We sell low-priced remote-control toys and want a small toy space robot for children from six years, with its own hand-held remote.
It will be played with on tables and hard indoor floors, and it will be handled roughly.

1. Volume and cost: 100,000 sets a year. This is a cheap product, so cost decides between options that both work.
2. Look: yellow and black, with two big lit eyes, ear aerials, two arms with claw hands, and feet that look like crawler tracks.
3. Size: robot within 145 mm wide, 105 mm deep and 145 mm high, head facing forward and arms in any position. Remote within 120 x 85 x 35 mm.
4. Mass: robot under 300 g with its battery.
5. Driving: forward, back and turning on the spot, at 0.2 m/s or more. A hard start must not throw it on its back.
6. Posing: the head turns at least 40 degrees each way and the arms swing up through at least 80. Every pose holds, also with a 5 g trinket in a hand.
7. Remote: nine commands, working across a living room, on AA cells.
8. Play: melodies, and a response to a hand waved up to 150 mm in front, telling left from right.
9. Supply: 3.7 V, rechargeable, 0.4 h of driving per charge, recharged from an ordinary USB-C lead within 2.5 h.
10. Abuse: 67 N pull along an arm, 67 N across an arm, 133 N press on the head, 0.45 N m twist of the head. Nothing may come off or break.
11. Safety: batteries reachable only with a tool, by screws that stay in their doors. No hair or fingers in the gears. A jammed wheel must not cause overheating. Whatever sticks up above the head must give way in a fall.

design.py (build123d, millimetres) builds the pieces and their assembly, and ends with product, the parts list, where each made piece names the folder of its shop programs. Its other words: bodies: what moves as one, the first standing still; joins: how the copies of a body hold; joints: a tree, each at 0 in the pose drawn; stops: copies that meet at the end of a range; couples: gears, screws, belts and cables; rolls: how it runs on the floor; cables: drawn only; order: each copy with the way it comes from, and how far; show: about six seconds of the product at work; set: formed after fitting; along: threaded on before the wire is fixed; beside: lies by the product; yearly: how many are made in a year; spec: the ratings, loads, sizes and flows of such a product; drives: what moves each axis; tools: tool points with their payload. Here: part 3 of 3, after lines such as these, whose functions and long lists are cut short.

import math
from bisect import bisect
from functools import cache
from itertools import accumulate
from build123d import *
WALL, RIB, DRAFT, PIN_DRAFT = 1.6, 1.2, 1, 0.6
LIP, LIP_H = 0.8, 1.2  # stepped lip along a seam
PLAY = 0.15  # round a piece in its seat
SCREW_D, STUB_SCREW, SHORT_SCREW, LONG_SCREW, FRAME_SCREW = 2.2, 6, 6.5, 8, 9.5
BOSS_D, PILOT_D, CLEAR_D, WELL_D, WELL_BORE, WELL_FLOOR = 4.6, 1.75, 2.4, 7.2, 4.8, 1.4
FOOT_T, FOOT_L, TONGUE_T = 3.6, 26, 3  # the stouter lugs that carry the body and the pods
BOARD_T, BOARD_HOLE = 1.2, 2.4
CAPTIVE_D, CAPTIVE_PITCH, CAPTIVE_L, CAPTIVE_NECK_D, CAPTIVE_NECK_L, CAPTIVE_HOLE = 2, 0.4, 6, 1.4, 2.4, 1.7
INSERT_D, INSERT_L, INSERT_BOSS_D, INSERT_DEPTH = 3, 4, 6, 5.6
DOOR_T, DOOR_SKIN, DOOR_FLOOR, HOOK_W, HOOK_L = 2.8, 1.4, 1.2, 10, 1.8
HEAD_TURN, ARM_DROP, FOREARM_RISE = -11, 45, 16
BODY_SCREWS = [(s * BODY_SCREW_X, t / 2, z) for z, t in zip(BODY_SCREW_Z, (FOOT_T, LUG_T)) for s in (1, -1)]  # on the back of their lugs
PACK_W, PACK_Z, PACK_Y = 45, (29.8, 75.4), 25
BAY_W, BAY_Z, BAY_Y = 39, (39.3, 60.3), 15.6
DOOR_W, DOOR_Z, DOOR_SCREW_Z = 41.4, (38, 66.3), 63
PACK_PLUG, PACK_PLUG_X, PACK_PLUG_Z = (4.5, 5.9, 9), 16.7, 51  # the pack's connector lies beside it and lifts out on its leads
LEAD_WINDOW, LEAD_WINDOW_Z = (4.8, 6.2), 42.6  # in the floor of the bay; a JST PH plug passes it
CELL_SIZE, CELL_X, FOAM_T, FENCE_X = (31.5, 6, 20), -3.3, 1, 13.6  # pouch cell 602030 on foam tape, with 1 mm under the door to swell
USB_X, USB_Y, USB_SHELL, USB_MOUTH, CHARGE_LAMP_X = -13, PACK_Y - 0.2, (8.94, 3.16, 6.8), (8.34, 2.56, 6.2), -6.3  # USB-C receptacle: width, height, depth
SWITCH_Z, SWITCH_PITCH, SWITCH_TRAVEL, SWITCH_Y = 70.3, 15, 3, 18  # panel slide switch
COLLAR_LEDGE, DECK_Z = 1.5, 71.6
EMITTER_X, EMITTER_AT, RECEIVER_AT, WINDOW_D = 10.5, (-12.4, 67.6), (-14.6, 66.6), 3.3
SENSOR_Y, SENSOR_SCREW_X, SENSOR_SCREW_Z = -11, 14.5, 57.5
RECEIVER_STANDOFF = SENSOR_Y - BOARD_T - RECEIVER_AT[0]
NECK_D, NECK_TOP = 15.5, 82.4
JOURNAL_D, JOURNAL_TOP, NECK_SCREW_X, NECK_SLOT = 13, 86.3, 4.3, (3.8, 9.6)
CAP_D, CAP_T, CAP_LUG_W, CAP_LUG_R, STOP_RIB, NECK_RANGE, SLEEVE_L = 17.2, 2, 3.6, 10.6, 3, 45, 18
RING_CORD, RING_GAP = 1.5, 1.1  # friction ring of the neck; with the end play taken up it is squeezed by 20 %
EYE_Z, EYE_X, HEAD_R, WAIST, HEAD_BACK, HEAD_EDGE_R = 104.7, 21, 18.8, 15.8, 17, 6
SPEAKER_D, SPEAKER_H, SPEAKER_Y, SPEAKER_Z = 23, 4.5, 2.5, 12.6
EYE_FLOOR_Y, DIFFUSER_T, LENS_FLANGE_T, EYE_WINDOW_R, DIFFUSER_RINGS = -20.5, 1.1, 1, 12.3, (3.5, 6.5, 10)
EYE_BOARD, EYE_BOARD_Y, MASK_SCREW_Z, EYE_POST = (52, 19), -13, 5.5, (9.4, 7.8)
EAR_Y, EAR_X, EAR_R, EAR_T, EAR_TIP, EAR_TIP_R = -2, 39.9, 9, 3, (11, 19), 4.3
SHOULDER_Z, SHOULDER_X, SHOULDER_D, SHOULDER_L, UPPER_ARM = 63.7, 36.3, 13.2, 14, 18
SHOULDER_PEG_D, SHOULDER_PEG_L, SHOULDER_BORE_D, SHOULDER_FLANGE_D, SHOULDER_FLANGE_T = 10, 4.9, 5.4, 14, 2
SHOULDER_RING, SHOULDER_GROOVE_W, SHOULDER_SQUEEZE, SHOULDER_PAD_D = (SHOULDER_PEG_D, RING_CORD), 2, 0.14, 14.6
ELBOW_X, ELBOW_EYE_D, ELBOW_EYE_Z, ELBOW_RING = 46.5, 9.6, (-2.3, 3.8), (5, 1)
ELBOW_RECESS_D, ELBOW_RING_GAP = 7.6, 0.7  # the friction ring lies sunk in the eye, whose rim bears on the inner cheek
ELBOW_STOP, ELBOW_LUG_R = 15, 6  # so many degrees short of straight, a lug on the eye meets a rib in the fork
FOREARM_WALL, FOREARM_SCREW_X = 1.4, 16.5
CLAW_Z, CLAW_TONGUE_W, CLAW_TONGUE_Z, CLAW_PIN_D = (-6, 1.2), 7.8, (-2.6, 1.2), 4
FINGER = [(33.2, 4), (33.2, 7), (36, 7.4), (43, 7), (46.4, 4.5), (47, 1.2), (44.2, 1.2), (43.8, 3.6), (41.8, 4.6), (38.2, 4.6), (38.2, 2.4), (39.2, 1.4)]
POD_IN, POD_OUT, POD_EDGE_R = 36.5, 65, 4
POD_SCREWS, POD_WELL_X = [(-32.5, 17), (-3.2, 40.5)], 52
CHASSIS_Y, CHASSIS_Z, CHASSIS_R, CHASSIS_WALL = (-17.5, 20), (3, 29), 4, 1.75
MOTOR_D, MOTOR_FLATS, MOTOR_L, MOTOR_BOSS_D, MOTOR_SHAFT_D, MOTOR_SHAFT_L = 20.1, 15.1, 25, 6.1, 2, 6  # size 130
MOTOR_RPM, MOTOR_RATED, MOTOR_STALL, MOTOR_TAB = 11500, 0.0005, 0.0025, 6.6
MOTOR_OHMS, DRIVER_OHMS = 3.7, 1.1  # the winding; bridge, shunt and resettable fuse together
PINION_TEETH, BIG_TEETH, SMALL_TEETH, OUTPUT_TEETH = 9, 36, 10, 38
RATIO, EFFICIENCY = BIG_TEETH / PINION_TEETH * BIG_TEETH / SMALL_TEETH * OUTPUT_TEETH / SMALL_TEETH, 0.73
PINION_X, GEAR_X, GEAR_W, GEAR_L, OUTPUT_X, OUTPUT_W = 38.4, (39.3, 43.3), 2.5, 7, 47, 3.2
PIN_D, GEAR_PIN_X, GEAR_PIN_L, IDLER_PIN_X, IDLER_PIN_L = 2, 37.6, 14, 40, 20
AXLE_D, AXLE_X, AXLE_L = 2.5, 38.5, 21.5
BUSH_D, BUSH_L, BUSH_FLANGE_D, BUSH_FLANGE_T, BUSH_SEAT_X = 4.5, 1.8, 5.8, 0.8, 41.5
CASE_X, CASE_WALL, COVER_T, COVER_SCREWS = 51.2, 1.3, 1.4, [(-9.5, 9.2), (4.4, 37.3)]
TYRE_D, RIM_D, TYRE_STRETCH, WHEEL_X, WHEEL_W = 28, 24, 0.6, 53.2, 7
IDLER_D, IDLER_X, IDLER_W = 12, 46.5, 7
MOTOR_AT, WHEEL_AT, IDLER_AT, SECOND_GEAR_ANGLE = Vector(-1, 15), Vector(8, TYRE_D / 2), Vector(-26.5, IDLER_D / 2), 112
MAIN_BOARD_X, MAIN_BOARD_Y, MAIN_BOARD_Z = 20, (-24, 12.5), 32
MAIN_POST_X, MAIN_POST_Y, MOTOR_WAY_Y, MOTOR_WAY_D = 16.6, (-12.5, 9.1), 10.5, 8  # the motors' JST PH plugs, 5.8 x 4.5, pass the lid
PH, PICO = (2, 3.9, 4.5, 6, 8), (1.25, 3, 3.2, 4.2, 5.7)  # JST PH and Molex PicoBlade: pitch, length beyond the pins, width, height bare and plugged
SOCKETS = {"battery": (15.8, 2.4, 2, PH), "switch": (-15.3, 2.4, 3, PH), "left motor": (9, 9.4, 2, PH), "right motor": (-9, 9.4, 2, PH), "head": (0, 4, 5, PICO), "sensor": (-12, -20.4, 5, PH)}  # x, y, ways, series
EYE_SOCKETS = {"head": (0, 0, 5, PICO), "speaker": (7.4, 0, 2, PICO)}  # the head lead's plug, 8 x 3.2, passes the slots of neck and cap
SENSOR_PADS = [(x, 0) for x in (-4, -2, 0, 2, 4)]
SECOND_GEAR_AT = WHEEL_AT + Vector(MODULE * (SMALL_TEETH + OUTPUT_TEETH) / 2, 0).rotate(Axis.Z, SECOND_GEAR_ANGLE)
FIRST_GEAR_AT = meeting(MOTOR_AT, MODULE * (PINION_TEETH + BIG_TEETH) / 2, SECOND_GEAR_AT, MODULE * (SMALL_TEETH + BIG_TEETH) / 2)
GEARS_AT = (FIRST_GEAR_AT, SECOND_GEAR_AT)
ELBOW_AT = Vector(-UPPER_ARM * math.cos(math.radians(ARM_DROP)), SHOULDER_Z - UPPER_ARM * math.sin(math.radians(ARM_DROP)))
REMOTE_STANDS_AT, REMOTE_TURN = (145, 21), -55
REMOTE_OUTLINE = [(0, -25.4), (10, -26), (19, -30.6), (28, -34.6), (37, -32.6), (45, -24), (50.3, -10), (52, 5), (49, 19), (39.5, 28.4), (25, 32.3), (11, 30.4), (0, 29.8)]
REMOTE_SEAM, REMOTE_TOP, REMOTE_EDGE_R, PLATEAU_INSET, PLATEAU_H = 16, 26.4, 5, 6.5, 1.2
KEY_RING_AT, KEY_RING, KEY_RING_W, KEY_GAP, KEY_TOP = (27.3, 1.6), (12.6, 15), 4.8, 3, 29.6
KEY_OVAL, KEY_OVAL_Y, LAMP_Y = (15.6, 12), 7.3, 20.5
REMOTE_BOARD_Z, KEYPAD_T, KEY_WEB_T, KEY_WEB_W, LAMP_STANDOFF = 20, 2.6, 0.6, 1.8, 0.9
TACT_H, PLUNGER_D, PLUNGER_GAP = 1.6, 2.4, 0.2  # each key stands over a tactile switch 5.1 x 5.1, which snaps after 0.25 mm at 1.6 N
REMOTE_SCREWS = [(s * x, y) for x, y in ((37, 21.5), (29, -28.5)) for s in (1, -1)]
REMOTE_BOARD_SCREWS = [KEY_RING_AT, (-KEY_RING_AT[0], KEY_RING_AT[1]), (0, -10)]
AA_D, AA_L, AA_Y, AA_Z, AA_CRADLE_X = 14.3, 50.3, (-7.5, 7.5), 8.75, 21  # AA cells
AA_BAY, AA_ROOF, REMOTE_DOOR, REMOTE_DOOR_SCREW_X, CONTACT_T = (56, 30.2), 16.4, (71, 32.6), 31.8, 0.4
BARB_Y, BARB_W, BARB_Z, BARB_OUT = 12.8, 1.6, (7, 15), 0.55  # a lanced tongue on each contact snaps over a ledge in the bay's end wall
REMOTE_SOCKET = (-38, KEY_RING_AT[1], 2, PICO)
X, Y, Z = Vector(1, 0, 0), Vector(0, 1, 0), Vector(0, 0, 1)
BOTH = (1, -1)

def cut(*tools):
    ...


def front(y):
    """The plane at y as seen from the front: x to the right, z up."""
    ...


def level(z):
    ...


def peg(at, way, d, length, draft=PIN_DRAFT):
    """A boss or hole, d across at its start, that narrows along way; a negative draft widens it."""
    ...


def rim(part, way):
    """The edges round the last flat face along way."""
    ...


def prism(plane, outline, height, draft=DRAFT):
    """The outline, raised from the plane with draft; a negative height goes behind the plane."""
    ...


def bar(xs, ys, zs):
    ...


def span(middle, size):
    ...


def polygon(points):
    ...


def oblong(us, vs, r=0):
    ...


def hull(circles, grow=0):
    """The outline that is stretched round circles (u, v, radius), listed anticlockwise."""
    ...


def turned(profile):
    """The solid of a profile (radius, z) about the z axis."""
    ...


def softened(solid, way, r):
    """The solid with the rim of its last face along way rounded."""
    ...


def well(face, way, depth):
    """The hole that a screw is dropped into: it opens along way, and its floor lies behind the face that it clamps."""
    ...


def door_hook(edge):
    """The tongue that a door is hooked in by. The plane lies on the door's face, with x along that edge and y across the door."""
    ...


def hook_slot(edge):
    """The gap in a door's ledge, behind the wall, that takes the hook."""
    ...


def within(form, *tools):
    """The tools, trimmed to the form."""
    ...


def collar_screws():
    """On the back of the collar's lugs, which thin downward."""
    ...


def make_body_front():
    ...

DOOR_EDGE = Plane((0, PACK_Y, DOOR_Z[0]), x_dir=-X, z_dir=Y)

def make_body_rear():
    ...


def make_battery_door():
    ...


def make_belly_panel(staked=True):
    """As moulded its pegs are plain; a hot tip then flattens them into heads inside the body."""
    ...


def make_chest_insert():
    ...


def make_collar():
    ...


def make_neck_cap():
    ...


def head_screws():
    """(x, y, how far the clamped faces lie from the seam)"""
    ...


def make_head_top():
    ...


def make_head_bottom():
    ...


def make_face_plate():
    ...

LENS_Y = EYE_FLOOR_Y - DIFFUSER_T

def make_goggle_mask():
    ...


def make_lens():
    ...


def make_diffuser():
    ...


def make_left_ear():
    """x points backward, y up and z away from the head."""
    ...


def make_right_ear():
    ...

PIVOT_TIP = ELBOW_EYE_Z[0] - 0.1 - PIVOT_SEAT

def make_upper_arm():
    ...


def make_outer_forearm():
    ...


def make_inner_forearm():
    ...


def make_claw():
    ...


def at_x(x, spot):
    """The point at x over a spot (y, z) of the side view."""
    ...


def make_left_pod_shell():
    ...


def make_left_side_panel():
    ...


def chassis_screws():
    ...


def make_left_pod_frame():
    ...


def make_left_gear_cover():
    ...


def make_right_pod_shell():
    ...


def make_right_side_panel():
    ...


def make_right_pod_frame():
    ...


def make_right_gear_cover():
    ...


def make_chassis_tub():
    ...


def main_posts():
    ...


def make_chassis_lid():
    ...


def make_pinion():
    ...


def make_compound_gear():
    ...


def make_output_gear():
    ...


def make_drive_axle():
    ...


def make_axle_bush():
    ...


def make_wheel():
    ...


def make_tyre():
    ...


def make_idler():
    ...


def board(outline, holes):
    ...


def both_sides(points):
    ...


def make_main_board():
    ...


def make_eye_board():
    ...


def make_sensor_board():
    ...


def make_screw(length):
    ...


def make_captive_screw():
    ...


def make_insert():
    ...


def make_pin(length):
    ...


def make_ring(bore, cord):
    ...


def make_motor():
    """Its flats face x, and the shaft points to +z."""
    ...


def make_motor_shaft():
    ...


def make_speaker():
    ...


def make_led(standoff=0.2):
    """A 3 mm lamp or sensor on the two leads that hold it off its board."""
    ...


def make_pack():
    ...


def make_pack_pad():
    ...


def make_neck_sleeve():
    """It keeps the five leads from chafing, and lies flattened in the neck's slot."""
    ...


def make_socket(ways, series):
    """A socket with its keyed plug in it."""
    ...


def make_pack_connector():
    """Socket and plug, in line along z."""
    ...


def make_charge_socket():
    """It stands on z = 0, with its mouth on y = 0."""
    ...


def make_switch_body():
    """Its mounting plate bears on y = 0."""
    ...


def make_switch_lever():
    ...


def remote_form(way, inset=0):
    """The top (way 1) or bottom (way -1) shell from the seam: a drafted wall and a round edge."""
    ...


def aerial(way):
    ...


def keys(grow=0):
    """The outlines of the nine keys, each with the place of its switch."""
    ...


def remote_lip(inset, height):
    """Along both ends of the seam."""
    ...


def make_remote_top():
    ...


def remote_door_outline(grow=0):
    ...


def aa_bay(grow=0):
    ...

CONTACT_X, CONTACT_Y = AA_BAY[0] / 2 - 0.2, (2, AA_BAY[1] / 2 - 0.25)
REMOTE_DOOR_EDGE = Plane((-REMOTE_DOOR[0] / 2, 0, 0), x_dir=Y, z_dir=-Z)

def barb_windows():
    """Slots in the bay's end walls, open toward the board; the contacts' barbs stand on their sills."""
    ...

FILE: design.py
def make_remote_bottom():
    seat = (REMOTE_DOOR_SCREW_X, 0, DOOR_T)
    with BuildPart() as bottom:
        add([remote_form(-1), *aerial(-1)])
        add(remote_lip(LIP + 0.05, LIP_H))
        cut(remote_form(-1, WALL))
        add([prism(level(1), remote_door_outline(1.3), DOOR_T + 0.4), aa_bay(1.4), prism(level(DOOR_T), hull([(x, 0, INSERT_BOSS_D / 2) for x in (seat[0], AA_BAY[0] / 2)]), INSERT_DEPTH + RIB, PIN_DRAFT)])
        cut(prism(level(-1), remote_door_outline(PLAY), DOOR_T + 1, 0), aa_bay(), peg(seat, Z, INSERT_D, INSERT_DEPTH), hook_slot(REMOTE_DOOR_EDGE))
        # each contact slides in behind two ribs, and the tags of plus and minus pass through the roof
        ribs = [(s * (CONTACT_X - CONTACT_T - 0.05), s * (CONTACT_X - CONTACT_T - 1.25), y) for s in BOTH for y in (AA_Y[0] - 5.8, AA_Y[1] + 5.8)] + [(CONTACT_T + 0.05 - CONTACT_X, CONTACT_T + 1.25 - CONTACT_X, 0)]
        add([prism(level(AA_ROOF + 0.5), oblong((a, b), span(y, 3.6 if y else 6)), -9.5, PIN_DRAFT) for a, b, y in ribs])
        cradles = [prism(level(AA_ROOF + 0.5), oblong(span(s * AA_CRADLE_X, RIB + 0.2), span(0, AA_BAY[1] + 1)), AA_Z + 2.2 - AA_ROOF - 0.5, PIN_DRAFT) for s in BOTH]
        add([solid for rib in cradles for solid in rib.cut(*(peg((-AA_L, y, AA_Z), X, AA_D + 0.3, 2 * AA_L, 0) for y in AA_Y)).solids()])
        cut(*(bar((-CONTACT_X + 1.2, -CONTACT_X), span(y, 3), (AA_ROOF - 0.1, AA_ROOF + 2)) for y in AA_Y), *barb_windows())
        add(within(remote_form(-1, 0.4), *(peg((x, y, REMOTE_SEAM), -Z, WELL_D, 17, -PIN_DRAFT) for x, y in REMOTE_SCREWS)))
        cut(*(well((x, y, REMOTE_SEAM), -Z, 17) for x, y in REMOTE_SCREWS))
    return bottom.part


def make_remote_door():
    seat = -level(DOOR_T)
    with BuildPart() as door:
        with BuildSketch(seat):
            add(remote_door_outline())
        extrude(amount=DOOR_T, taper=DRAFT)
        fillet(rim(door, -Z), 0.4)
        with BuildSketch(seat):  # room for the cells
            RectangleRounded(AA_BAY[0] - 3, AA_BAY[1] - 0.6, 1)
        extrude(amount=DOOR_T - DOOR_SKIN, taper=DRAFT, mode=Mode.SUBTRACT)
        add(door_hook(REMOTE_DOOR_EDGE))
        with Locations(Plane((REMOTE_DOOR_SCREW_X, 0, 0), z_dir=-Z)):
            CounterBoreHole(CAPTIVE_HOLE / 2, WELL_BORE / 2, DOOR_T - DOOR_FLOOR)
    return door.part


REMOTE_BOARD_OUTLINE = both_sides([(8, -19.5), (21, -24.4), (39, -24.4), (43.5, -14), (43.5, 12), (32, 18.8), (20, 25.5)])


def make_keypad():
    """One sheet of silicone; each key hangs in a thin web and bears on its switch by a plunger."""
    with BuildPart() as pad:
        with BuildSketch():
            add(polygon(REMOTE_BOARD_OUTLINE))
            with Locations(*REMOTE_BOARD_SCREWS, (0, LAMP_Y)):
                Circle(BOSS_D / 2 + 0.1, mode=Mode.SUBTRACT)
        extrude(amount=KEYPAD_T)
        with BuildSketch():  # hollows under the keys and their webs
            add([Face(outline.outer_wire().offset_2d(KEY_WEB_W)) for outline, _ in keys()])
            add(Face(polygon(REMOTE_BOARD_OUTLINE).outer_wire().offset_2d(-0.7)), mode=Mode.INTERSECT)
        extrude(amount=KEYPAD_T - KEY_WEB_T, mode=Mode.SUBTRACT)
        height = KEY_TOP - REMOTE_BOARD_Z - BOARD_T - KEYPAD_T
        add([softened(prism(level(KEYPAD_T), outline, height, 0), Z, 0.6) for outline, _ in keys()])
        add([peg(spot + Z * (TACT_H + PLUNGER_GAP), Z, PLUNGER_D, KEYPAD_T - TACT_H - PLUNGER_GAP, 0) for _, spot in keys()])
    return pad.part


def make_remote_board():
    return board(REMOTE_BOARD_OUTLINE, REMOTE_BOARD_SCREWS)


def make_aa_cell():
    r = AA_D / 2
    with BuildPart() as cell:
        with BuildSketch(Plane.XZ):
            Polygon((0, 0), (r - 0.4, 0), (r, 0.5), (r, AA_L - 1.7), (r - 0.4, AA_L - 1.2), (2.55, AA_L - 1.2), (2.55, AA_L), (0, AA_L), align=None)
        revolve(axis=Axis.Z)
    return cell.part


PLUS_STUD = 0.9
MINUS_SPRING = 2 * (CONTACT_X - CONTACT_T) - AA_L - PLUS_STUD + 0.3


def make_contact(*poles):
    """A plate on x = 0 with, for each pole (y, plus), a stud or a conical spring toward +x and a barb toward -x. A single one has a solder tag."""
    ys = [math.copysign(edge, y) for y, _ in poles for edge in CONTACT_Y]
    with BuildPart() as contact:
        add(bar((0, CONTACT_T), (min(ys), max(ys)), (DOOR_T + 0.05, AA_ROOF)))
        for y, plus in poles:
            add(Plane((CONTACT_T, y, AA_Z), z_dir=X) * (turned([(0, 0), (2.5, 0), (2, PLUS_STUD), (0, PLUS_STUD)]) if plus else turned([(3.1, 0), (3.7, 0), (2.3, MINUS_SPRING), (1.7, MINUS_SPRING)])))
            barb_y, (tip, root) = math.copysign(BARB_Y, y), BARB_Z
            cut(bar((-1, 1), span(barb_y, BARB_W + 0.4), (tip - 0.3, root)))
            add(prism(front(barb_y + BARB_W / 2), polygon([(-BARB_OUT, tip), (CONTACT_T - BARB_OUT, tip), (CONTACT_T, root), (0, root)]), BARB_W, 0))
        if len(poles) == 1:
            add(bar((0, CONTACT_T), span(poles[0][0], 2.4), (AA_ROOF, AA_ROOF + 2.8)))
    return contact.part


# ---------------------------------------------------------------- where the copies stand

HEAD = Pos(0, 0, EYE_Z) * Rot(0, 0, HEAD_TURN)
REMOTE = Pos(*REMOTE_STANDS_AT, -min(y for _, y in REMOTE_OUTLINE)) * Rot(0, 0, REMOTE_TURN) * Rot(90, 0, 0) * Pos(0, 0, -REMOTE_SEAM)
SHOULDER_AT = Vector(0, SHOULDER_Z)
SIDES = ((1, "left"), (-1, "right"))


def side(s, x, spot, turn=0):
    """On the left (s 1) or right (s -1), z pointing outward; turn is counted from +y toward +z."""
    y, z = tuple(spot)[:2]
    return Location(Plane((s * x, y, z), x_dir=Y, z_dir=X * s)) * Rot(0, 0, s * turn)


def driven(at, way):
    """The place of a screw whose head bears at this point."""
    return Location(Plane(at, z_dir=-way))


def facing(x, y, z):
    return Location(front(y)) * Pos(x, z)


ON_MAIN_BOARD, ON_EYE_BOARD = Pos(0, 0, MAIN_BOARD_Z + BOARD_T), facing(0, EYE_BOARD_Y + BOARD_T, 0)


def upper_arm_at(s):
    return side(s, SHOULDER_X, SHOULDER_AT, 180 + ARM_DROP)


def forearm_at(s):
    return side(s, ELBOW_X, ELBOW_AT, 180 - FOREARM_RISE)


def in_mesh(turn, at, teeth, other_at, other_teeth):
    """How a gear stands whose teeth fall into those of the gear at the first place."""
    line = math.degrees(math.atan2(other_at.Y - at.Y, other_at.X - at.X))
    return line + 180 + 180 / other_teeth - (turn - line) * teeth / other_teeth


SECOND_TURN = in_mesh(0, WHEEL_AT, OUTPUT_TEETH, SECOND_GEAR_AT, SMALL_TEETH)
FIRST_TURN = in_mesh(SECOND_TURN, SECOND_GEAR_AT, BIG_TEETH, FIRST_GEAR_AT, SMALL_TEETH)
PINION_TURN = in_mesh(FIRST_TURN, FIRST_GEAR_AT, BIG_TEETH, MOTOR_AT, PINION_TEETH)

if __name__ == "__main__":
    stub_screw, short_screw, long_screw, frame_screw = (make_screw(length) for length in (STUB_SCREW, SHORT_SCREW, LONG_SCREW, FRAME_SCREW))
    lens, diffuser, led, aa_cell = make_lens(), make_diffuser(), make_led(), make_aa_cell()
    upper_arm, outer_forearm, inner_forearm, claw = make_upper_arm(), make_outer_forearm(), make_inner_forearm(), make_claw()
    shoulder_ring, elbow_ring = make_ring(*SHOULDER_RING), make_ring(*ELBOW_RING)
    motor, motor_shaft, pinion, compound_gear, output_gear = make_motor(), make_motor_shaft(), make_pinion(), make_compound_gear(), make_output_gear()
    axle, bush, wheel, tyre, idler = make_drive_axle(), make_axle_bush(), make_wheel(), make_tyre(), make_idler()
    gear_pin, idler_pin, captive_screw, insert = make_pin(GEAR_PIN_L), make_pin(IDLER_PIN_L), make_captive_screw(), make_insert()
    two_way_socket = make_socket(2, PH)
    assembly = Compound(children=[
        Location() * make_body_front(),  # Body front-1
        Location() * make_body_rear(),  # Body rear-1
        *[driven((x, y + WELL_FLOOR, z), -Y) * frame_screw for x, y, z in BODY_SCREWS[:2]],  # Waist screw
        *[driven((x, y + WELL_FLOOR, z), -Y) * long_screw for x, y, z in BODY_SCREWS[2:]],  # Body screw
        Location() * make_belly_panel(),  # Belly panel-1
        Location() * make_chest_insert(),  # Chest insert-1
        Location() * make_collar(),  # Collar-1
        *[driven(at, -Y) * short_screw for at in collar_screws()],  # Collar screw
        facing(0, SENSOR_Y, SENSOR_SCREW_Z) * make_sensor_board(),  # Sensor board-1
        *[facing(s * EMITTER_X, *EMITTER_AT) * led for s in BOTH],  # Infrared LED
        facing(0, *RECEIVER_AT) * make_led(RECEIVER_STANDOFF),  # Phototransistor-1
        *[driven((s * SENSOR_SCREW_X, SENSOR_Y, SENSOR_SCREW_Z), -Y) * short_screw for s in BOTH],  # Sensor screw
        Pos(0, SWITCH_Y, SWITCH_Z) * make_switch_body(),  # Switch body-1
        Pos(-SWITCH_TRAVEL / 2, SWITCH_Y, SWITCH_Z) * make_switch_lever(),  # Switch lever-1
        *[driven((s * SWITCH_PITCH / 2, SWITCH_Y - 0.5, SWITCH_Z), Y) * stub_screw for s in BOTH],  # Switch screw
        Pos(CELL_X, BAY_Y, sum(BAY_Z) / 2) * make_pack_pad(),  # Battery pad-1
        Pos(CELL_X, BAY_Y + FOAM_T, sum(BAY_Z) / 2) * make_pack(),  # Battery pack-1
        Pos(PACK_PLUG_X, BAY_Y, PACK_PLUG_Z) * make_pack_connector(),  # Battery connector-1
        Location() * make_battery_door(),  # Battery door-1
        driven((0, PACK_Y - DOOR_T, DOOR_SCREW_Z), -Y) * insert,  # Door insert-1
        driven((0, PACK_Y - DOOR_T + DOOR_FLOOR, DOOR_SCREW_Z), -Y) * captive_screw,  # Door screw-1
        Pos(0, 0, JOURNAL_TOP - RING_GAP / 2) * make_ring(JOURNAL_D, RING_CORD),  # Neck ring-1
        Pos(0, 0, JOURNAL_TOP) * make_neck_cap(),  # Neck cap-1
        *[driven((s * NECK_SCREW_X, 0, JOURNAL_TOP + CAP_T), -Z) * short_screw for s in BOTH],  # Neck screw
        Pos(0, 0, DECK_Z) * make_neck_sleeve(),  # Neck sleeve-1
        HEAD * make_head_bottom(),  # Head bottom-1
        HEAD * make_head_top(),  # Head top-1
        *[HEAD * driven((x, y, -gap - WELL_FLOOR), Z) * long_screw for x, y, gap in head_screws()],  # Head screw
        HEAD * make_face_plate(),  # Face plate-1
        HEAD * make_goggle_mask(),  # Goggle mask-1
        *[HEAD * facing(s * EYE_X, EYE_FLOOR_Y, 0) * diffuser for s in BOTH],  # Diffuser
        *[HEAD * facing(s * EYE_X, LENS_Y, 0) * lens for s in BOTH],  # Lens
        HEAD * ON_EYE_BOARD * make_eye_board(),  # Eye board-1
        *[HEAD * driven((0, EYE_BOARD_Y + BOARD_T, s * MASK_SCREW_Z), -Y) * short_screw for s in BOTH],  # Eye screw
        HEAD * ON_EYE_BOARD * Pos(EYE_SOCKETS["head"][:2]) * Rot(180, 0, 0) * make_socket(*EYE_SOCKETS["head"][2:]),  # Eye socket-1
        HEAD * ON_EYE_BOARD * Pos(EYE_SOCKETS["speaker"][:2]) * Rot(180, 0, 0) * make_socket(*EYE_SOCKETS["speaker"][2:]),  # Speaker socket-1
        HEAD * Pos(0, SPEAKER_Y, SPEAKER_Z) * make_speaker(),  # Speaker-1
        HEAD * side(1, EAR_X, (EAR_Y, 0)) * make_left_ear(),  # Left ear-1
        HEAD * side(-1, EAR_X, (EAR_Y, 0)) * make_right_ear(),  # Right ear-1
        *[upper_arm_at(s) * upper_arm for s in BOTH],  # Upper arm
        *[upper_arm_at(s) * Pos(0, 0, -SHOULDER_PEG_L / 2 - 0.1) * shoulder_ring for s in BOTH],  # Shoulder ring
        *[forearm_at(s) * Pos(0, 0, ELBOW_EYE_Z[0] - 0.1 + ELBOW_RING_GAP / 2) * elbow_ring for s in BOTH],  # Elbow ring
        *[forearm_at(s) * outer_forearm for s in BOTH],  # Outer forearm
        *[forearm_at(s) * inner_forearm for s in BOTH],  # Inner forearm
        *[forearm_at(s) * claw for s in BOTH],  # Claw
        *[forearm_at(s) * driven((0, 0, PIVOT_TIP - WELL_FLOOR), Z) * frame_screw for s in BOTH],  # Elbow screw
        *[forearm_at(s) * driven((FOREARM_SCREW_X, 0, -WELL_FLOOR), Z) * short_screw for s in BOTH],  # Forearm screw
        Location() * make_chassis_tub(),  # Chassis tub-1
        Location() * make_chassis_lid(),  # Chassis lid-1
        *[driven((x, y, MOTOR_AT.Y - TONGUE_T / 2 - WELL_FLOOR), Z) * frame_screw for x, y in chassis_screws()],  # Chassis screw
        Pos(0, 0, MAIN_BOARD_Z) * make_main_board(),  # Main board-1
        *[driven((x, y, z + BOARD_T), -Z) * short_screw for x, y, z in main_posts()],  # Board screw
        *[ON_MAIN_BOARD * Pos(SOCKETS[name][:2]) * two_way_socket for name in ("battery", "left motor", "right motor")],  # Two-way socket
        ON_MAIN_BOARD * Pos(SOCKETS["switch"][:2]) * make_socket(*SOCKETS["switch"][2:]),  # Switch socket-1
        ON_MAIN_BOARD * Pos(SOCKETS["head"][:2]) * make_socket(*SOCKETS["head"][2:]),  # Head socket-1
        ON_MAIN_BOARD * Pos(SOCKETS["sensor"][:2]) * make_socket(*SOCKETS["sensor"][2:]),  # Sensor socket-1
        ON_MAIN_BOARD * Pos(USB_X, USB_Y) * make_charge_socket(),  # Charge socket-1
        Location() * make_left_pod_frame(),  # Left pod frame-1
        Location() * make_right_pod_frame(),  # Right pod frame-1
        Location() * make_left_gear_cover(),  # Left gear cover-1
        Location() * make_right_gear_cover(),  # Right gear cover-1

        *[driven(at_x(s * (CASE_X + COVER_T), spot), -X * s) * short_screw for s in BOTH for spot in COVER_SCREWS],  # Cover screw
        Location() * make_left_pod_shell(),  # Left pod shell-1
        Location() * make_right_pod_shell(),  # Right pod shell-1
        *[driven(at_x(s * (POD_WELL_X - WELL_FLOOR), spot), X * s) * short_screw for s in BOTH for spot in POD_SCREWS],  # Pod screw
        Location() * make_left_side_panel(),  # Left side panel-1
        Location() * make_right_side_panel(),  # Right side panel-1
        *[side(s, POD_IN, MOTOR_AT) * motor for s in BOTH],  # Motor
        *[side(s, POD_IN, MOTOR_AT) * motor_shaft for s in BOTH],  # Motor shaft
        *[side(s, PINION_X, MOTOR_AT, PINION_TURN) * pinion for s in BOTH],  # Pinion
        *[side(s, GEAR_PIN_X, spot) * gear_pin for s in BOTH for spot in GEARS_AT],  # Gear pin
        *[side(s, x, spot, turn) * compound_gear for s in BOTH for x, spot, turn in zip(GEAR_X, GEARS_AT, (FIRST_TURN, SECOND_TURN))],  # Compound gear
        *[side(s, BUSH_SEAT_X, WHEEL_AT) * Rot(180, 0, 0) * bush for s in BOTH],  # Axle bush
        *[side(s, OUTPUT_X, WHEEL_AT) * output_gear for s in BOTH],  # Output gear
        *[side(s, AXLE_X, WHEEL_AT) * axle for s in BOTH],  # Drive axle
        *[side(s, WHEEL_X, WHEEL_AT) * wheel for s in BOTH],  # Wheel
        *[side(s, WHEEL_X, WHEEL_AT) * tyre for s in BOTH],  # Tyre
        *[side(s, IDLER_PIN_X, IDLER_AT) * idler_pin for s in BOTH],  # Idler pin
        *[side(s, IDLER_X, IDLER_AT) * idler for s in BOTH],  # Idler
        REMOTE * make_remote_top(),  # Remote top-1
        REMOTE * make_remote_bottom(),  # Remote bottom-1
        *[REMOTE * driven((x, y, REMOTE_SEAM - WELL_FLOOR), Z) * short_screw for x, y in REMOTE_SCREWS],  # Remote screw
        REMOTE * Pos(0, 0, REMOTE_BOARD_Z + BOARD_T) * make_keypad(),  # Keypad-1
        REMOTE * Pos(0, 0, REMOTE_BOARD_Z) * make_remote_board(),  # Remote board-1
        *[REMOTE * driven((x, y, REMOTE_BOARD_Z), Z) * stub_screw for x, y in REMOTE_BOARD_SCREWS],  # Remote board screw
        REMOTE * Pos(0, LAMP_Y, REMOTE_BOARD_Z + BOARD_T + LAMP_STANDOFF) * make_led(LAMP_STANDOFF),  # Remote LED-1
        REMOTE * Pos(*REMOTE_SOCKET[:2], REMOTE_BOARD_Z) * Rot(180, 0, 90) * make_socket(*REMOTE_SOCKET[2:]),  # Remote socket-1
        REMOTE * Pos(-CONTACT_X, 0, 0) * make_contact((AA_Y[0], True)),  # Plus contact-1
        REMOTE * Pos(-CONTACT_X, 0, 0) * make_contact((AA_Y[1], False)),  # Minus contact-1
        REMOTE * Pos(CONTACT_X, 0, 0) * Rot(0, 0, 180) * make_contact((AA_Y[0], True), (AA_Y[1], False)),  # Bridge contact-1
        *[REMOTE * Rot(0, 0, turn) * Pos(AA_L + PLUS_STUD + CONTACT_T - CONTACT_X, AA_Y[0], AA_Z) * Rot(0, -90, 0) * aa_cell for turn in (0, 180)],  # Remote cell
        REMOTE * make_remote_door(),  # Remote door-1
        REMOTE * driven((REMOTE_DOOR_SCREW_X, 0, DOOR_T), Z) * insert,  # Remote door insert-1
        REMOTE * driven((REMOTE_DOOR_SCREW_X, 0, DOOR_T - DOOR_FLOOR), Z) * captive_screw,  # Remote door screw-1
    ])


# ---------------------------------------------------------------- the product

YELLOW, BLACK, WHITE = "#f6cd1c plastic", "#26272b plastic", "white plastic"
MADE = {
    ("ABS", YELLOW): ["Body front", "Body rear", "Battery door", "Head top", "Head bottom", "Face plate", "Left pod shell", "Right pod shell", "Remote top", "Remote bottom", "Remote door"],
    ("ABS", BLACK): ["Belly panel", "Collar", "Goggle mask", "Outer forearm", "Inner forearm", "Claw", "Chassis tub", "Chassis lid",
                     "Left pod frame", "Right pod frame", "Left side panel", "Right side panel"],
    ("acetal (POM)", BLACK): ["Upper arm", "Left gear cover", "Right gear cover", "Wheel"],
    ("TPU", BLACK): ["Left ear", "Right ear"],  # soft, so that a knock bends the antennas
    ("ABS", "#45464c plastic"): ["Chest insert"],
    ("PC", "#3c3e46 plastic"): ["Lens"],
    ("PC", WHITE): ["Diffuser"],
    ("acetal (POM)", WHITE): ["Neck cap", "Pinion", "Output gear", "Axle bush", "Idler"],
    ("PA6", WHITE): ["Compound gear"],
    ("rubber NR", "black rubber"): ["Tyre"],
    ("cold-heading steel C10C", "nickel steel"): ["Drive axle"],
    ("FR4", "green"): ["Main board", "Eye board", "Sensor board", "Remote board"],
    ("silicone", "black rubber"): ["Keypad"],
}
MOTOR = f"brushed DC toy motor, size 130, plain shaft {MOTOR_SHAFT_D} x {MOTOR_SHAFT_L}, 3.7 V, {MOTOR_RPM} rpm unloaded, 0.28 A running, 1 A stalled, with 100 nF across its terminals"
SWITCH = "panel slide switch SPDT, holes 15 mm apart, 3 mm travel, 2 A"
BOUGHT = {
    **{f"{name} screw": {"bought": f"TAPPING {SCREW_D}x{LONG_SCREW}"} for name in ("Body", "Head")},
    **{f"{name} screw": {"bought": f"TAPPING {SCREW_D}x{FRAME_SCREW}"} for name in ("Waist", "Chassis", "Elbow")},
    **{f"{name} screw": {"bought": f"TAPPING {SCREW_D}x{SHORT_SCREW}"} for name in ("Collar", "Sensor", "Neck", "Eye", "Forearm", "Board", "Cover", "Pod", "Remote")},
    **{f"{name} screw": {"bought": f"TAPPING {SCREW_D}x{STUB_SCREW}"} for name in ("Switch", "Remote board")},
    **{f"{name} screw": {"bought": f"captive pan head screw M{CAPTIVE_D} x {CAPTIVE_L} with a necked shank", "material": "steel", "finish": "zinc steel", "grams": 0.23,
                         "threads": [{"male": True, "d": CAPTIVE_D, "pitch": CAPTIVE_PITCH, "from": [0, 0, -CAPTIVE_NECK_L], "to": [0, 0, -CAPTIVE_L]}]} for name in ("Door", "Remote door")},
    **{f"{name} insert": {"bought": f"INSERT M{CAPTIVE_D}x{INSERT_L}"} for name in ("Door", "Remote door")},
    "Gear pin": {"bought": f"ISO2338 {PIN_D}x{GEAR_PIN_L}"},
    "Idler pin": {"bought": f"ISO2338 {PIN_D}x{IDLER_PIN_L}"},
    "Neck ring": {"bought": f"ORING {JOURNAL_D}x{RING_CORD}"},
    "Shoulder ring": {"bought": "ORING {}x{}".format(*SHOULDER_RING)},
    "Elbow ring": {"bought": "ORING {}x{}".format(*ELBOW_RING)},
    "Motor": {"bought": MOTOR, "material": "steel", "finish": "zinc steel", "grams": 16.6},
    "Motor shaft": {"bought": MOTOR, "material": "steel", "finish": "steel", "grams": 0.27},
    "Speaker": {"bought": "small loudspeaker 23 x 4.5, 8 ohm, 0.5 W", "material": "steel", "finish": "zinc steel", "grams": 4},
    "Infrared LED": {"bought": "infrared LED 3 mm, 940 nm, 1.3 V 20 mA", "material": "epoxy", "finish": "clear", "grams": 0.1},
    "Phototransistor": {"bought": "infrared phototransistor 3 mm with daylight filter", "material": "epoxy", "finish": "black plastic", "grams": 0.1},
    "Switch body": {"bought": SWITCH, "material": "steel", "finish": "zinc steel", "grams": 1.2},
    "Switch lever": {"bought": SWITCH, "material": "acetal (POM)", "finish": "black plastic", "grams": 0.1},
    "Battery pack": {"bought": "lithium polymer pouch cell 602030, 3.7 V, 300 mAh, 15 C, with protection board and thermistor cut-off", "material": "foil pouch, lithium polymer", "finish": "silver foil", "grams": 8},
    # each socket is drawn in one with the plug of its leads
    **{f"{name} socket": {"bought": f"JST PH connector, {ways} ways, 2 A, socket and plug", "material": "PA6", "finish": WHITE, "grams": 0.12 * ways} for name, ways in (("Two-way", 2), ("Switch", 3), ("Sensor", 5))},
    **{f"{name} socket": {"bought": f"Molex PicoBlade connector, {ways} ways, 1 A, socket and plug", "material": "PA6", "finish": WHITE, "grams": 0.04 * ways}
       for name, ways in (("Head", 5), ("Eye", 5), ("Speaker", 2), ("Remote", 2))},
    "Charge socket": {"bought": "USB-C receptacle, 6 pins, for charging, 5 V 3 A", "material": "stainless steel 304", "finish": "nickel", "grams": 0.6},
    "Battery connector": {"bought": "in-line connector 2 mm, 2 ways, 2 A, socket and plug", "material": "PA6", "finish": WHITE, "grams": 0.3},
    "Remote LED": {"bought": "LED 3 mm, green, 2 V 5 mA", "material": "epoxy", "finish": "#d8e04a plastic", "grams": 0.1},
    "Remote cell": {"bought": "CELL AA", "grams": 23},
    "Plus contact": {"bought": "AA battery contact, barbed plate with solder tag, nickel-plated steel", "material": "spring steel", "finish": "nickel", "grams": 0.4, "flexible": True},
    **{f"{name} contact": {"bought": f"AA battery contact, barbed, {kind}, spring 8 mm free, nickel-plated steel", "material": "spring steel", "finish": "nickel", "grams": grams, "flexible": True}
       for name, kind, grams in (("Minus", "conical spring with solder tag", 0.7), ("Bridge", "plate and conical spring in one", 1.2))},
    "Neck sleeve": {"bought": f"silicone sleeve 5.5 mm x {SLEEVE_L}", "material": "silicone", "finish": "black rubber", "grams": 0.1},
    "Battery pad": {"bought": f"double-sided foam tape {FOAM_T} mm", "material": "foam", "finish": "black rubber", "grams": 0.05},
}


def copies(name, *numbers):
    return [f"{name}-{n}" for n in numbers]


def put(names, way, travel):
    return {"put": [names] if isinstance(names, str) else names, "from": [round(v, 4) for v in way], "travel": travel}


def screw_in(name, at, way):
    """A captive screw is turned through its door, and on into the insert."""
    return {**put(name, way, 12), "lead": CAPTIVE_PITCH, "at": [round(v, 3) for v in at]}


def hook_in(name, edge):
    """A door goes in hook first, and is then swung shut about that edge."""
    moves = (edge.y_dir * 2.2 + edge.z_dir * 0.66, edge.z_dir * 8)
    return {"put": [name], "turn": {"at": [round(v, 3) for v in edge.origin], "axis": [round(v, 4) for v in edge.x_dir], "angle": 12}, "path": [[round(v, 3) for v in move] for move in moves]}


FORWARD = (-Y).rotate(Axis.Z, HEAD_TURN)
CLAW_MIDDLE = Vector(FINGER[-4][0], 0, sum(CLAW_Z) / 2)
BOARD_SOCKETS = [*copies("Two-way socket", 1, 2, 3), "Switch socket-1", "Head socket-1", "Sensor socket-1", "Charge socket-1"]
HEAD_SOCKETS, CONTACTS = ["Eye socket-1", "Speaker socket-1"], ["Plus contact-1", "Minus contact-1", "Bridge contact-1"]
KEY_SIDE = (REMOTE * Pos(Z)).position - REMOTE.position
# A shoulder turns from the pod to the head; its range holds for one setting of the elbow
SHOULDER_RANGE, ELBOW_RANGE, ARM_STRAIGHTENED = [-2, 95], [ELBOW_STOP - ARM_DROP - FOREARM_RISE, 46], -40

bodies = {
    "chassis": [],
    "head": ["Head bottom-1", "Head top-1", "Face plate-1", "Goggle mask-1", "Eye board-1", "Speaker-1", "Left ear-1", "Right ear-1", *HEAD_SOCKETS,
             *copies("Head screw", 1, 2, 3, 4), *copies("Diffuser", 1, 2), *copies("Lens", 1, 2), *copies("Eye screw", 1, 2)],
    "switch lever": ["Switch lever-1"],
}
joints = [
    {"name": "neck", "type": "hinge", "on": "chassis", "moves": "head", "at": [0, 0, NECK_TOP], "axis": [0, 0, 1], "range": [-NECK_RANGE - HEAD_TURN, NECK_RANGE - HEAD_TURN], "holds_by": ["Neck ring-1", "Head bottom-1"]},
    {"name": "power switch", "type": "slide", "on": "chassis", "moves": "switch lever", "at": [0, SWITCH_Y, SWITCH_Z], "axis": [1, 0, 0], "range": [0, SWITCH_TRAVEL], "holds_by": ["Switch body-1", "Switch lever-1"]},
]
stops = [{"joint": "neck", "at": s * NECK_RANGE - HEAD_TURN, "between": ["Neck cap-1", "Head bottom-1"]} for s in BOTH]
joins = [["Belly panel-1", "Body front-1", "stake"], ["Chest insert-1", "Body front-1", "glue"], ["Speaker-1", "Head top-1", "glue"],
         ["Battery pad-1", "Body rear-1", "glue"], ["Battery pack-1", "Battery pad-1", "glue"], ["Door insert-1", "Body rear-1", "press"], ["Remote door insert-1", "Remote bottom-1", "press"],
         *([name, "Eye board-1", "solder"] for name in HEAD_SOCKETS), *([name, "Remote bottom-1", "snap"] for name in CONTACTS),
         *([name, "Sensor board-1", "solder"] for name in ("Infrared LED-1", "Infrared LED-2", "Phototransistor-1")),
         *([name, "Main board-1", "solder"] for name in BOARD_SOCKETS), *([name, "Remote board-1", "solder"] for name in ("Remote LED-1", "Remote socket-1"))]
couples, drives, tools, pod_steps, arm_steps = [], [], [], [], []

for n, (s, hand) in enumerate(SIDES, 1):
    Hand, out = hand.capitalize(), X * s
    first, second, frame, shell = f"Compound gear-{2 * n - 1}", f"Compound gear-{2 * n}", f"{Hand} pod frame-1", f"{Hand} pod shell-1"
    spinning = {
        "wheel": (WHEEL_AT, WHEEL_X, [f"{name}-{n}" for name in ("Drive axle", "Output gear", "Wheel", "Tyre")]),
        "second gear": (SECOND_GEAR_AT, GEAR_X[1], [second]),
        "first gear": (FIRST_GEAR_AT, GEAR_X[0], [first]),
        "rotor": (MOTOR_AT, POD_IN, [f"Motor shaft-{n}", f"Pinion-{n}"]),
        "idler": (IDLER_AT, IDLER_X, [f"Idler-{n}"]),
    }
    for name, (spot, x, members) in spinning.items():
        bodies[f"{hand} {name}"] = members
        joints.append({"name": f"{hand} {name}", "type": "hinge", "on": "chassis", "moves": f"{hand} {name}", "at": list(at_x(s * x, spot)), "axis": [1, 0, 0]})
    couples += [
        {"follows": f"{hand} second gear", "drive": f"{hand} wheel", "ratio": -OUTPUT_TEETH / SMALL_TEETH, "between": [second, f"Output gear-{n}"]},
        {"follows": f"{hand} first gear", "drive": f"{hand} second gear", "ratio": -BIG_TEETH / SMALL_TEETH, "between": [first, second]},
        {"follows": f"{hand} rotor", "drive": f"{hand} first gear", "ratio": -BIG_TEETH / PINION_TEETH, "between": [f"Pinion-{n}", first]},
    ]
    drives.append({"joint": f"{hand} wheel", "by": [f"Motor-{n}", f"Motor shaft-{n}"], "rated": round(MOTOR_RATED * RATIO * EFFICIENCY, 3),
                   "peak": round(MOTOR_STALL * MOTOR_OHMS / (MOTOR_OHMS + DRIVER_OHMS) * RATIO * EFFICIENCY, 3), "speed": round(MOTOR_RPM * 6 / RATIO)})
    tools.append({"on": f"Claw-{n}", "at": [round(v, 1) for v in (forearm_at(s) * Pos(CLAW_MIDDLE)).position], "payload_kg": 0.005})
    bodies[f"{hand} upper arm"] = [f"Upper arm-{n}", f"Shoulder ring-{n}"]
    bodies[f"{hand} forearm"] = [f"{name}-{n}" for name in ("Outer forearm", "Inner forearm", "Claw", "Elbow ring", "Elbow screw", "Forearm screw")]
    joints += [
        {"name": f"{hand} shoulder", "type": "hinge", "on": "chassis", "moves": f"{hand} upper arm", "at": list(at_x(s * SHOULDER_X, SHOULDER_AT)), "axis": [-1, 0, 0], "range": SHOULDER_RANGE,
         "after": {"neck": -HEAD_TURN, f"{hand} elbow": ARM_STRAIGHTENED}, "holds_by": [f"Shoulder ring-{n}", "Body front-1"]},
        {"name": f"{hand} elbow", "type": "hinge", "on": f"{hand} upper arm", "moves": f"{hand} forearm", "at": list(at_x(s * ELBOW_X, ELBOW_AT)), "axis": [-1, 0, 0], "range": ELBOW_RANGE,
         "holds_by": [f"Elbow ring-{n}", f"Upper arm-{n}"]},
    ]
    stops.append({"joint": f"{hand} elbow", "at": ELBOW_RANGE[0], "between": [f"Upper arm-{n}", f"Outer forearm-{n}"]})
    joins += [[f"Motor-{n}", frame, "press"], [f"Inner forearm-{n}", f"Outer forearm-{n}", "glue"],  # the forearm's seam is cemented, so that its halves bend as one
              [f"Pinion-{n}", f"Motor shaft-{n}", "press"], [f"Output gear-{n}", f"Drive axle-{n}", "press"], [f"Wheel-{n}", f"Drive axle-{n}", "press"], [f"{Hand} side panel-1", shell, "glue"],
              [f"Tyre-{n}", f"Wheel-{n}", "snap"]]  # the tyre is stretched over the rim's bead and drives by its grip
    pod_steps += [
        {"group": f"{hand} tyred wheel", "steps": [{"put": [f"Wheel-{n}"]}, put(f"Tyre-{n}", out, 12)]},
        # both presses are made in the open, with the axle's far end on the anvil
        {"group": f"{hand} axle", "steps": [{"put": [f"Drive axle-{n}"]}, put(f"Output gear-{n}", -out, 20), put(f"{Hand} gear cover-1", out, 20), put(f"@{hand} tyred wheel", out, 12)]},
        {"group": f"{hand} motor", "steps": [{"put": [f"Motor-{n}", f"Motor shaft-{n}"]}, put(f"Pinion-{n}", out, 12)]},
        {"group": f"{hand} pod", "steps": [
            {"put": [frame]}, put(f"Axle bush-{n}", out, 15), put(f"@{hand} motor", -out, 25), put([*copies("Gear pin", 2 * n - 1, 2 * n), f"Idler pin-{n}"], out, 25), put(first, out, 20), put(second, out, 20), put(f"@{hand} axle", out, 25),
            put(copies("Cover screw", 2 * n - 1, 2 * n), out, 12), put(f"Idler-{n}", out, 20),
            put(shell, out, 35), put(copies("Pod screw", 2 * n - 1, 2 * n), -out, 25), put(f"{Hand} side panel-1", out, 8)]},
    ]
    arm_steps.append({"group": f"{hand} arm", "steps": [
        {"put": [f"Outer forearm-{n}"]}, put([f"Upper arm-{n}", f"Claw-{n}"], -out, 25), put(f"Elbow ring-{n}", -out, 8), put(f"Inner forearm-{n}", -out, 15),
        put([f"Elbow screw-{n}", f"Forearm screw-{n}"], -out, 15), put(f"Shoulder ring-{n}", -out, 8)]})

order = [
    *pod_steps,
    *arm_steps,
    {"group": "eyes", "steps": [{"put": ["Eye board-1"]}, put(HEAD_SOCKETS, -FORWARD, 10)]},
    {"group": "face", "steps": [{"put": ["Face plate-1"]}, put(copies("Diffuser", 1, 2), FORWARD, 10), put(copies("Lens", 1, 2), FORWARD, 10), put("Goggle mask-1", FORWARD, 20),
                                put("@eyes", -FORWARD, 12), put(copies("Eye screw", 1, 2), -FORWARD, 12)]},
    {"group": "crown", "steps": [{"put": ["Head top-1"]}, put("Speaker-1", -Z, 20)]},
    # the ready-made head lead goes through the neck with its sleeve; it and the speaker's lead are plugged into the eye board before the crown goes on
    {"group": "head", "steps": [{"put": ["Collar-1"]}, put("Head bottom-1", Z, 15), put("Neck ring-1", Z, 25), put("Neck cap-1", Z, 25), put(copies("Neck screw", 1, 2), Z, 30), put("Neck sleeve-1", Z, 40),
                                put("@face", FORWARD, 25), put(["Left ear-1", "Right ear-1"], Z, 15), put("@crown", Z, 30), put(copies("Head screw", 1, 2, 3, 4), -Z, 25)]},
    {"group": "sensor", "steps": [{"put": ["Sensor board-1"]}, put(["Infrared LED-1", "Infrared LED-2", "Phototransistor-1"], -Y, 8)]},
    {"group": "back", "steps": [{"put": ["Body rear-1"]}, put("Door insert-1", Y, 10), put(["Switch body-1", "Switch lever-1"], -Y, 30), put(copies("Switch screw", 1, 2), -Y, 25), put("Battery connector-1", Y, 20)]},
    {"group": "controller", "steps": [{"put": ["Main board-1"]}, put(BOARD_SOCKETS, Z, 10)]},
    # the lid lies on its back: the pods drop on its spigots, and the tub and its screws follow from the same side
    {"group": "cross member", "steps": [{"put": ["Chassis lid-1"]}, put("@left pod", -Z, 50), put("@right pod", -Z, 50), put("Chassis tub-1", -Z, 25), put(copies("Chassis screw", 1, 2, 3, 4), -Z, 25),
                                        put("@controller", Z, 20), put(copies("Board screw", 1, 2, 3, 4), Z, 15)]},
    # the body front lies face down in a nest until the body is screwed shut, so that the arms rest in their seats
    {"put": ["Body front-1"]}, put(["Belly panel-1", "Chest insert-1"], -Y, 15), put("@head", Y * 0.8 + Z * 0.6, 45), put(copies("Collar screw", 1, 2), Y, 15),
    {"put": ["@sensor"], "path": [[0, 2.9, 0], [0, 0, -4.5], [0, 40, 0]]}, put(copies("Sensor screw", 1, 2), Y, 20), put("@left arm", Y, 80), put("@right arm", Y, 80),
    # the leads of sensor, switch and pack are long enough to be plugged in while cross member and back still stand 40 mm off
    put("@cross member", Y, 70), put("@back", Y, 40), put(copies("Waist screw", 1, 2) + copies("Body screw", 1, 2), Y, 35),
    put("Battery pad-1", Y, 15), put("Battery pack-1", Y, 15), hook_in("Battery door-1", DOOR_EDGE), screw_in("Door screw-1", (0, PACK_Y, DOOR_SCREW_Z), Y),
    {"group": "transmitter", "steps": [{"put": ["Remote board-1"]}, put("Remote LED-1", KEY_SIDE, 10), put("Remote socket-1", -KEY_SIDE, 10)]},
    # the contacts go in first and their lead is soldered on in the open; it is plugged into the board with the halves side by side
    {"group": "cell holder", "steps": [{"put": ["Remote bottom-1"]}, put("Remote door insert-1", -KEY_SIDE, 10), put(CONTACTS, -KEY_SIDE, 25)]},
    {"group": "remote", "steps": [
        {"put": ["Remote top-1"]}, put("Keypad-1", -KEY_SIDE, 20), put("@transmitter", -KEY_SIDE, 20), put(copies("Remote board screw", 1, 2, 3), -KEY_SIDE, 15), put("@cell holder", -KEY_SIDE, 25),
        put(copies("Remote screw", 1, 2, 3, 4), -KEY_SIDE, 25), put(copies("Remote cell", 1, 2), -KEY_SIDE, 20),
        hook_in("Remote door-1", Plane(REMOTE * REMOTE_DOOR_EDGE.location)), screw_in("Remote door screw-1", (REMOTE * Pos(REMOTE_DOOR_SCREW_X, 0)).position, -KEY_SIDE)]},
    put("@remote", X, 60),
]

# Supply rails
#   VBAT 3.7 V, 1.9 A peak: battery pack -> connector in its bay -> main board BT1 -> J2 -> power switch -> resettable 1.5 A fuse -> VCC. The switch cuts everything, the drives included.
#   VBUS 5 V, 0.21 A: any USB lead -> USB-C socket J7 on the back -> TP4054 -> J2 -> the switch's off contact -> pack. The pack stays in its bay, and the robot cannot drive while it charges.
#   3.0 V, 60 mA: regulator on the main board, for the controller, the radio and the gesture sensor.
#   Remote 3 V, 25 mA: two AA cells -> contacts -> plug -> remote board, with nine tactile switches.
# Loads
#   Left and right motor (0.28 A running, 0.77 A stalled behind the driver): a DRV8411, 4 A peak a bridge, from 1.65 V -> J3 and J4 -> two leads each through the chassis lid.
#     A 0.2 ohm shunt limits each bridge to 1 A; the controller reads it and stops a motor that has stalled for half a second. Each motor also has a resettable fuse that holds 0.35 A and trips at 0.7 A.
#   Speaker (0.2 A): PAM8302 -> J5.4 and J5.5 -> head lead through the neck -> eye board -> two leads with a plug.
#   Eye LEDs (2 x 15 mA): VCC on J5.1, controller outputs on J5.2 and J5.3 -> head lead -> eye board.
#   Gesture sensor (pulses of 15 mA): 3.0 V, an output for each emitter, receiver input and ground on J6 -> five leads to the sensor board.
#     The emitters flash in turn, and a reading with both dark takes the daylight off.
# A dab of hot glue, which is not drawn, relieves each soldered end
WIRE_D = 0.8
RED, DARK, BLUE, GREEN, PALE = "red plastic", "black plastic", "blue plastic", "green plastic", "white plastic"


def wire(finish, *points):
    """points: (place, direction) on the chassis, or (place, direction, frame, body)."""
    def entry(at, way, frame=Location(), body="chassis"):
        start = (frame * Pos(at)).position
        return [body, [round(v, 2) for v in start], [round(v, 3) for v in ((frame * Pos(Vector(at) + Vector(way).normalized())).position - start)]]
    return {"d": WIRE_D, "finish": finish, "through": [entry(*p) for p in points]}


def plug_way(socket, k):
    """Where a lead leaves its plug, seen from the board's face."""
    x, y, ways, (pitch, *_, plugged) = socket
    return Vector(x + (k - (ways - 1) / 2) * pitch, y, plugged)


def on_main_board(name, k):
    return plug_way(SOCKETS[name], k) + ON_MAIN_BOARD.position


def on_eye_board(name, k):
    x, z, out = plug_way(EYE_SOCKETS[name], k)
    return Vector(x, EYE_BOARD_Y + BOARD_T + out, z)


cables = []
for k, finish in enumerate((RED, DARK)):
    x, y, (bottom, top) = PACK_PLUG_X - 0.8 + 1.6 * k, BAY_Y + PACK_PLUG[1] / 2, span(PACK_PLUG_Z, PACK_PLUG[2])
    cables += [
        wire(finish, ((CELL_X + CELL_SIZE[0] / 2, 21.6, 43.4 - 1.6 * k), X), ((x, 22.9, bottom + 1), Z), ((x, 22.9, top + 0.5), Z), ((x, 20.7, top + 3.2), -Y), ((x, y, top), -Z)),
        # 80 mm long, stowed in a loop over the main board
        wire(finish, ((x, y, bottom), -Z), ((x, BAY_Y - 0.5, LEAD_WINDOW_Z + 0.6), -Y), ((x, 9, 49), Z - Y * 0.3), ((x + 5, -2, 54), -Y), ((x + 3, -14, 46), -Z - Y * 0.3 - X * 0.5),
             ((x - 6, -11, 41), Y - X * 0.3), ((x - 3, -2, 48), Y + X * 0.3), (on_main_board("battery", k), -Z)),
        wire((PALE, DARK)[k], (on_eye_board("speaker", k), Y, HEAD, "head"), ((15, 3 - k, -5), X, HEAD, "head"), ((26 - k, 3, 2), Z, HEAD, "head"), ((16, 6 + k, 6.5), -X - Z * 0.2, HEAD, "head"),
             ((8 - 5 * k, SPEAKER_Y + 7.6, 4.5 - k), -X, HEAD, "head"), ((2.5 - 5 * k, SPEAKER_Y + 7.6, SPEAKER_Z - 3.1), Z, HEAD, "head")),
    ]
    for s, hand in SIDES:
        tab_z, top = MOTOR_AT.Y + MOTOR_TAB * (1 - 2 * k), on_main_board(f"{hand} motor", k if s > 0 else 1 - k)
        x, y = s * (0.8 + 1.2 * k), MOTOR_WAY_Y - 0.6 + 0.8 * k
        cables.append(wire(finish, ((s * (POD_IN - MOTOR_L - 3), MOTOR_AT.X, tab_z), -X * s), ((s * (2.5 + k), 4.5, tab_z + 0.3 + 3 * k), Y + Z * 0.3 * k), ((x, y, CHASSIS_Z[1] - 1.5), Z), ((x, y, top.Z), Z),
                           (((x + top.X) / 2, (y + top.Y) / 2, top.Z + abs(top.X - x) / 2 + 0.6 + k), X * s), (top, -Z)))
for k, finish in enumerate((BLUE, RED, GREEN)):  # charger, pack and board; 80 mm long, stowed in a loop
    x = k - 1
    cables.append(wire(finish, ((3 * x, SWITCH_Y - 6.4, SWITCH_Z - 0.9), -Z), ((x - 5, 11, 58), -Z - X * 0.4), ((x - 8, 4, 47), -Y), ((x - 9, -5, 54), Z - X * 0.3), ((-14, x - 2, 61 + x), Y - X * 0.5),
                       ((-21 - x, 6, 52), -Z), ((x - 17, 3.5, 46), -Z + X * 0.8), (on_main_board("switch", k), -Z)))
for k, finish in enumerate((RED, BLUE, GREEN, PALE, DARK)):  # side by side through the neck's slot, with a slack bow on each side of it
    x, y = (k - 2) * 0.45, (k - 2) * 1.3
    cables.append(wire(finish, (on_main_board("head", k), Z), ((1.2 * (k - 2) + 4, y + 5, 55), Z), ((x, y, DECK_Z), Z), ((x, y, JOURNAL_TOP + CAP_T + 2), Z),
                       ((1.25 * (k - 2), 5, -4.5), Z, HEAD, "head"), (on_eye_board("head", k), -Y, HEAD, "head")))
for k, ((x, z), finish) in enumerate(zip(SENSOR_PADS, (RED, BLUE, GREEN, PALE, DARK))):  # 65 mm long
    cables.append(wire(finish, ((x, SENSOR_Y, SENSOR_SCREW_Z + z), Y), ((x / 2, -3, 51), -Z), ((x / 2, -7, 39), -Y), ((x / 2, -16, 39), -Y), ((x / 2 - 1, -24, 45), Z - X * 0.3),
                       ((x - 8, -21.5 + x / 2, 50), -X + Y * 0.3), (on_main_board("sensor", k), -Z)))
for k, (cell_y, finish) in enumerate(zip(AA_Y, (RED, DARK))):  # 75 mm long, stowed beside the bay
    x, y, _, (pitch, *_, plugged) = REMOTE_SOCKET
    cables.append(wire(finish, ((-CONTACT_X, cell_y, AA_ROOF + 2.2), -X, REMOTE), ((-32.5, cell_y, 15), -Z, REMOTE), ((-33, cell_y / 2 + 7 * (1 - 2 * k), 9 + 2 * k), Y * (1 - 2 * k), REMOTE),
                       ((-39, 13 * (1 - 2 * k), 8), -X, REMOTE), ((-44 - k, 0, 7.5), Y * (2 * k - 1), REMOTE), ((-41, 10 * (2 * k - 1), 8.5 + 2 * k), X, REMOTE),
                       ((x, y + 4 * (2 * k - 1), 10), Y * (1 - 2 * k) + Z * 0.3, REMOTE), ((x, y + (k - 0.5) * pitch, REMOTE_BOARD_Z - plugged), Z, REMOTE)))

product = {
    "name": "R/C space robot",
    "yearly": 100000,
    "pieces": {
        **{name: {"folder": name.lower().replace(" ", "_"), "material": material, "finish": finish, **({"set": True} if name == "Belly panel" else {})} for (material, finish), names in MADE.items() for name in names},
        **BOUGHT,
    },
    "bodies": bodies,
    "joins": joins,
    "joints": joints,
    "stops": stops,
    "couples": couples,
    "drives": drives,
    "tools": tools,
    "rolls": {"along": [0, -1, 0], "wheels": [[f"{hand} {joint}", f"{piece}-{n}"] for joint, piece in (("wheel", "Tyre"), ("idler", "Idler")) for n, (_, hand) in enumerate(SIDES, 1)]},
    "cables": cables,
    "beside": ["Remote top-1", "Remote bottom-1"],
    "order": order,
    "show": [
        {"move": {"power switch": SWITCH_TRAVEL}, "seconds": 0.3},
        {"light": True, "seconds": 0.4},
        {"move": {"roll": 90, "neck": 50}, "seconds": 1.5},
        {"move": {"neck": -HEAD_TURN, "left shoulder": 80, "left elbow": -40, "right elbow": 35}, "seconds": 1.2},
        {"move": {"left shoulder": 0, "left elbow": 0, "right shoulder": 80, "right elbow": -40}, "seconds": 1.2},
        {"move": {"roll": 0, "right shoulder": 0, "right elbow": 0}, "seconds": 1.2},
        {"move": {"neck": 0}, "seconds": 0.4},
    ],
    "spec": {
        "grams": 240 + 50 + 46,
        "volts": 3.7,
        "run_hours": 0.4,
        # the abuse that toys for this age are tried with: a pull along an arm, a press, a twist, and the same pull across an arm
        "loads": [{"on": "Claw-1", "newtons": 67, "way": [round(v, 3) for v in (-Y).rotate(Axis.X, -FOREARM_RISE)]}, {"on": "Head top-1", "newtons": 133, "way": [0, 0, -1]},
                  {"joint": "neck", "newton_metres": 0.45}, {"on": "Claw-2", "newtons": 67, "way": [-1, 0, 0]}],
    },
}
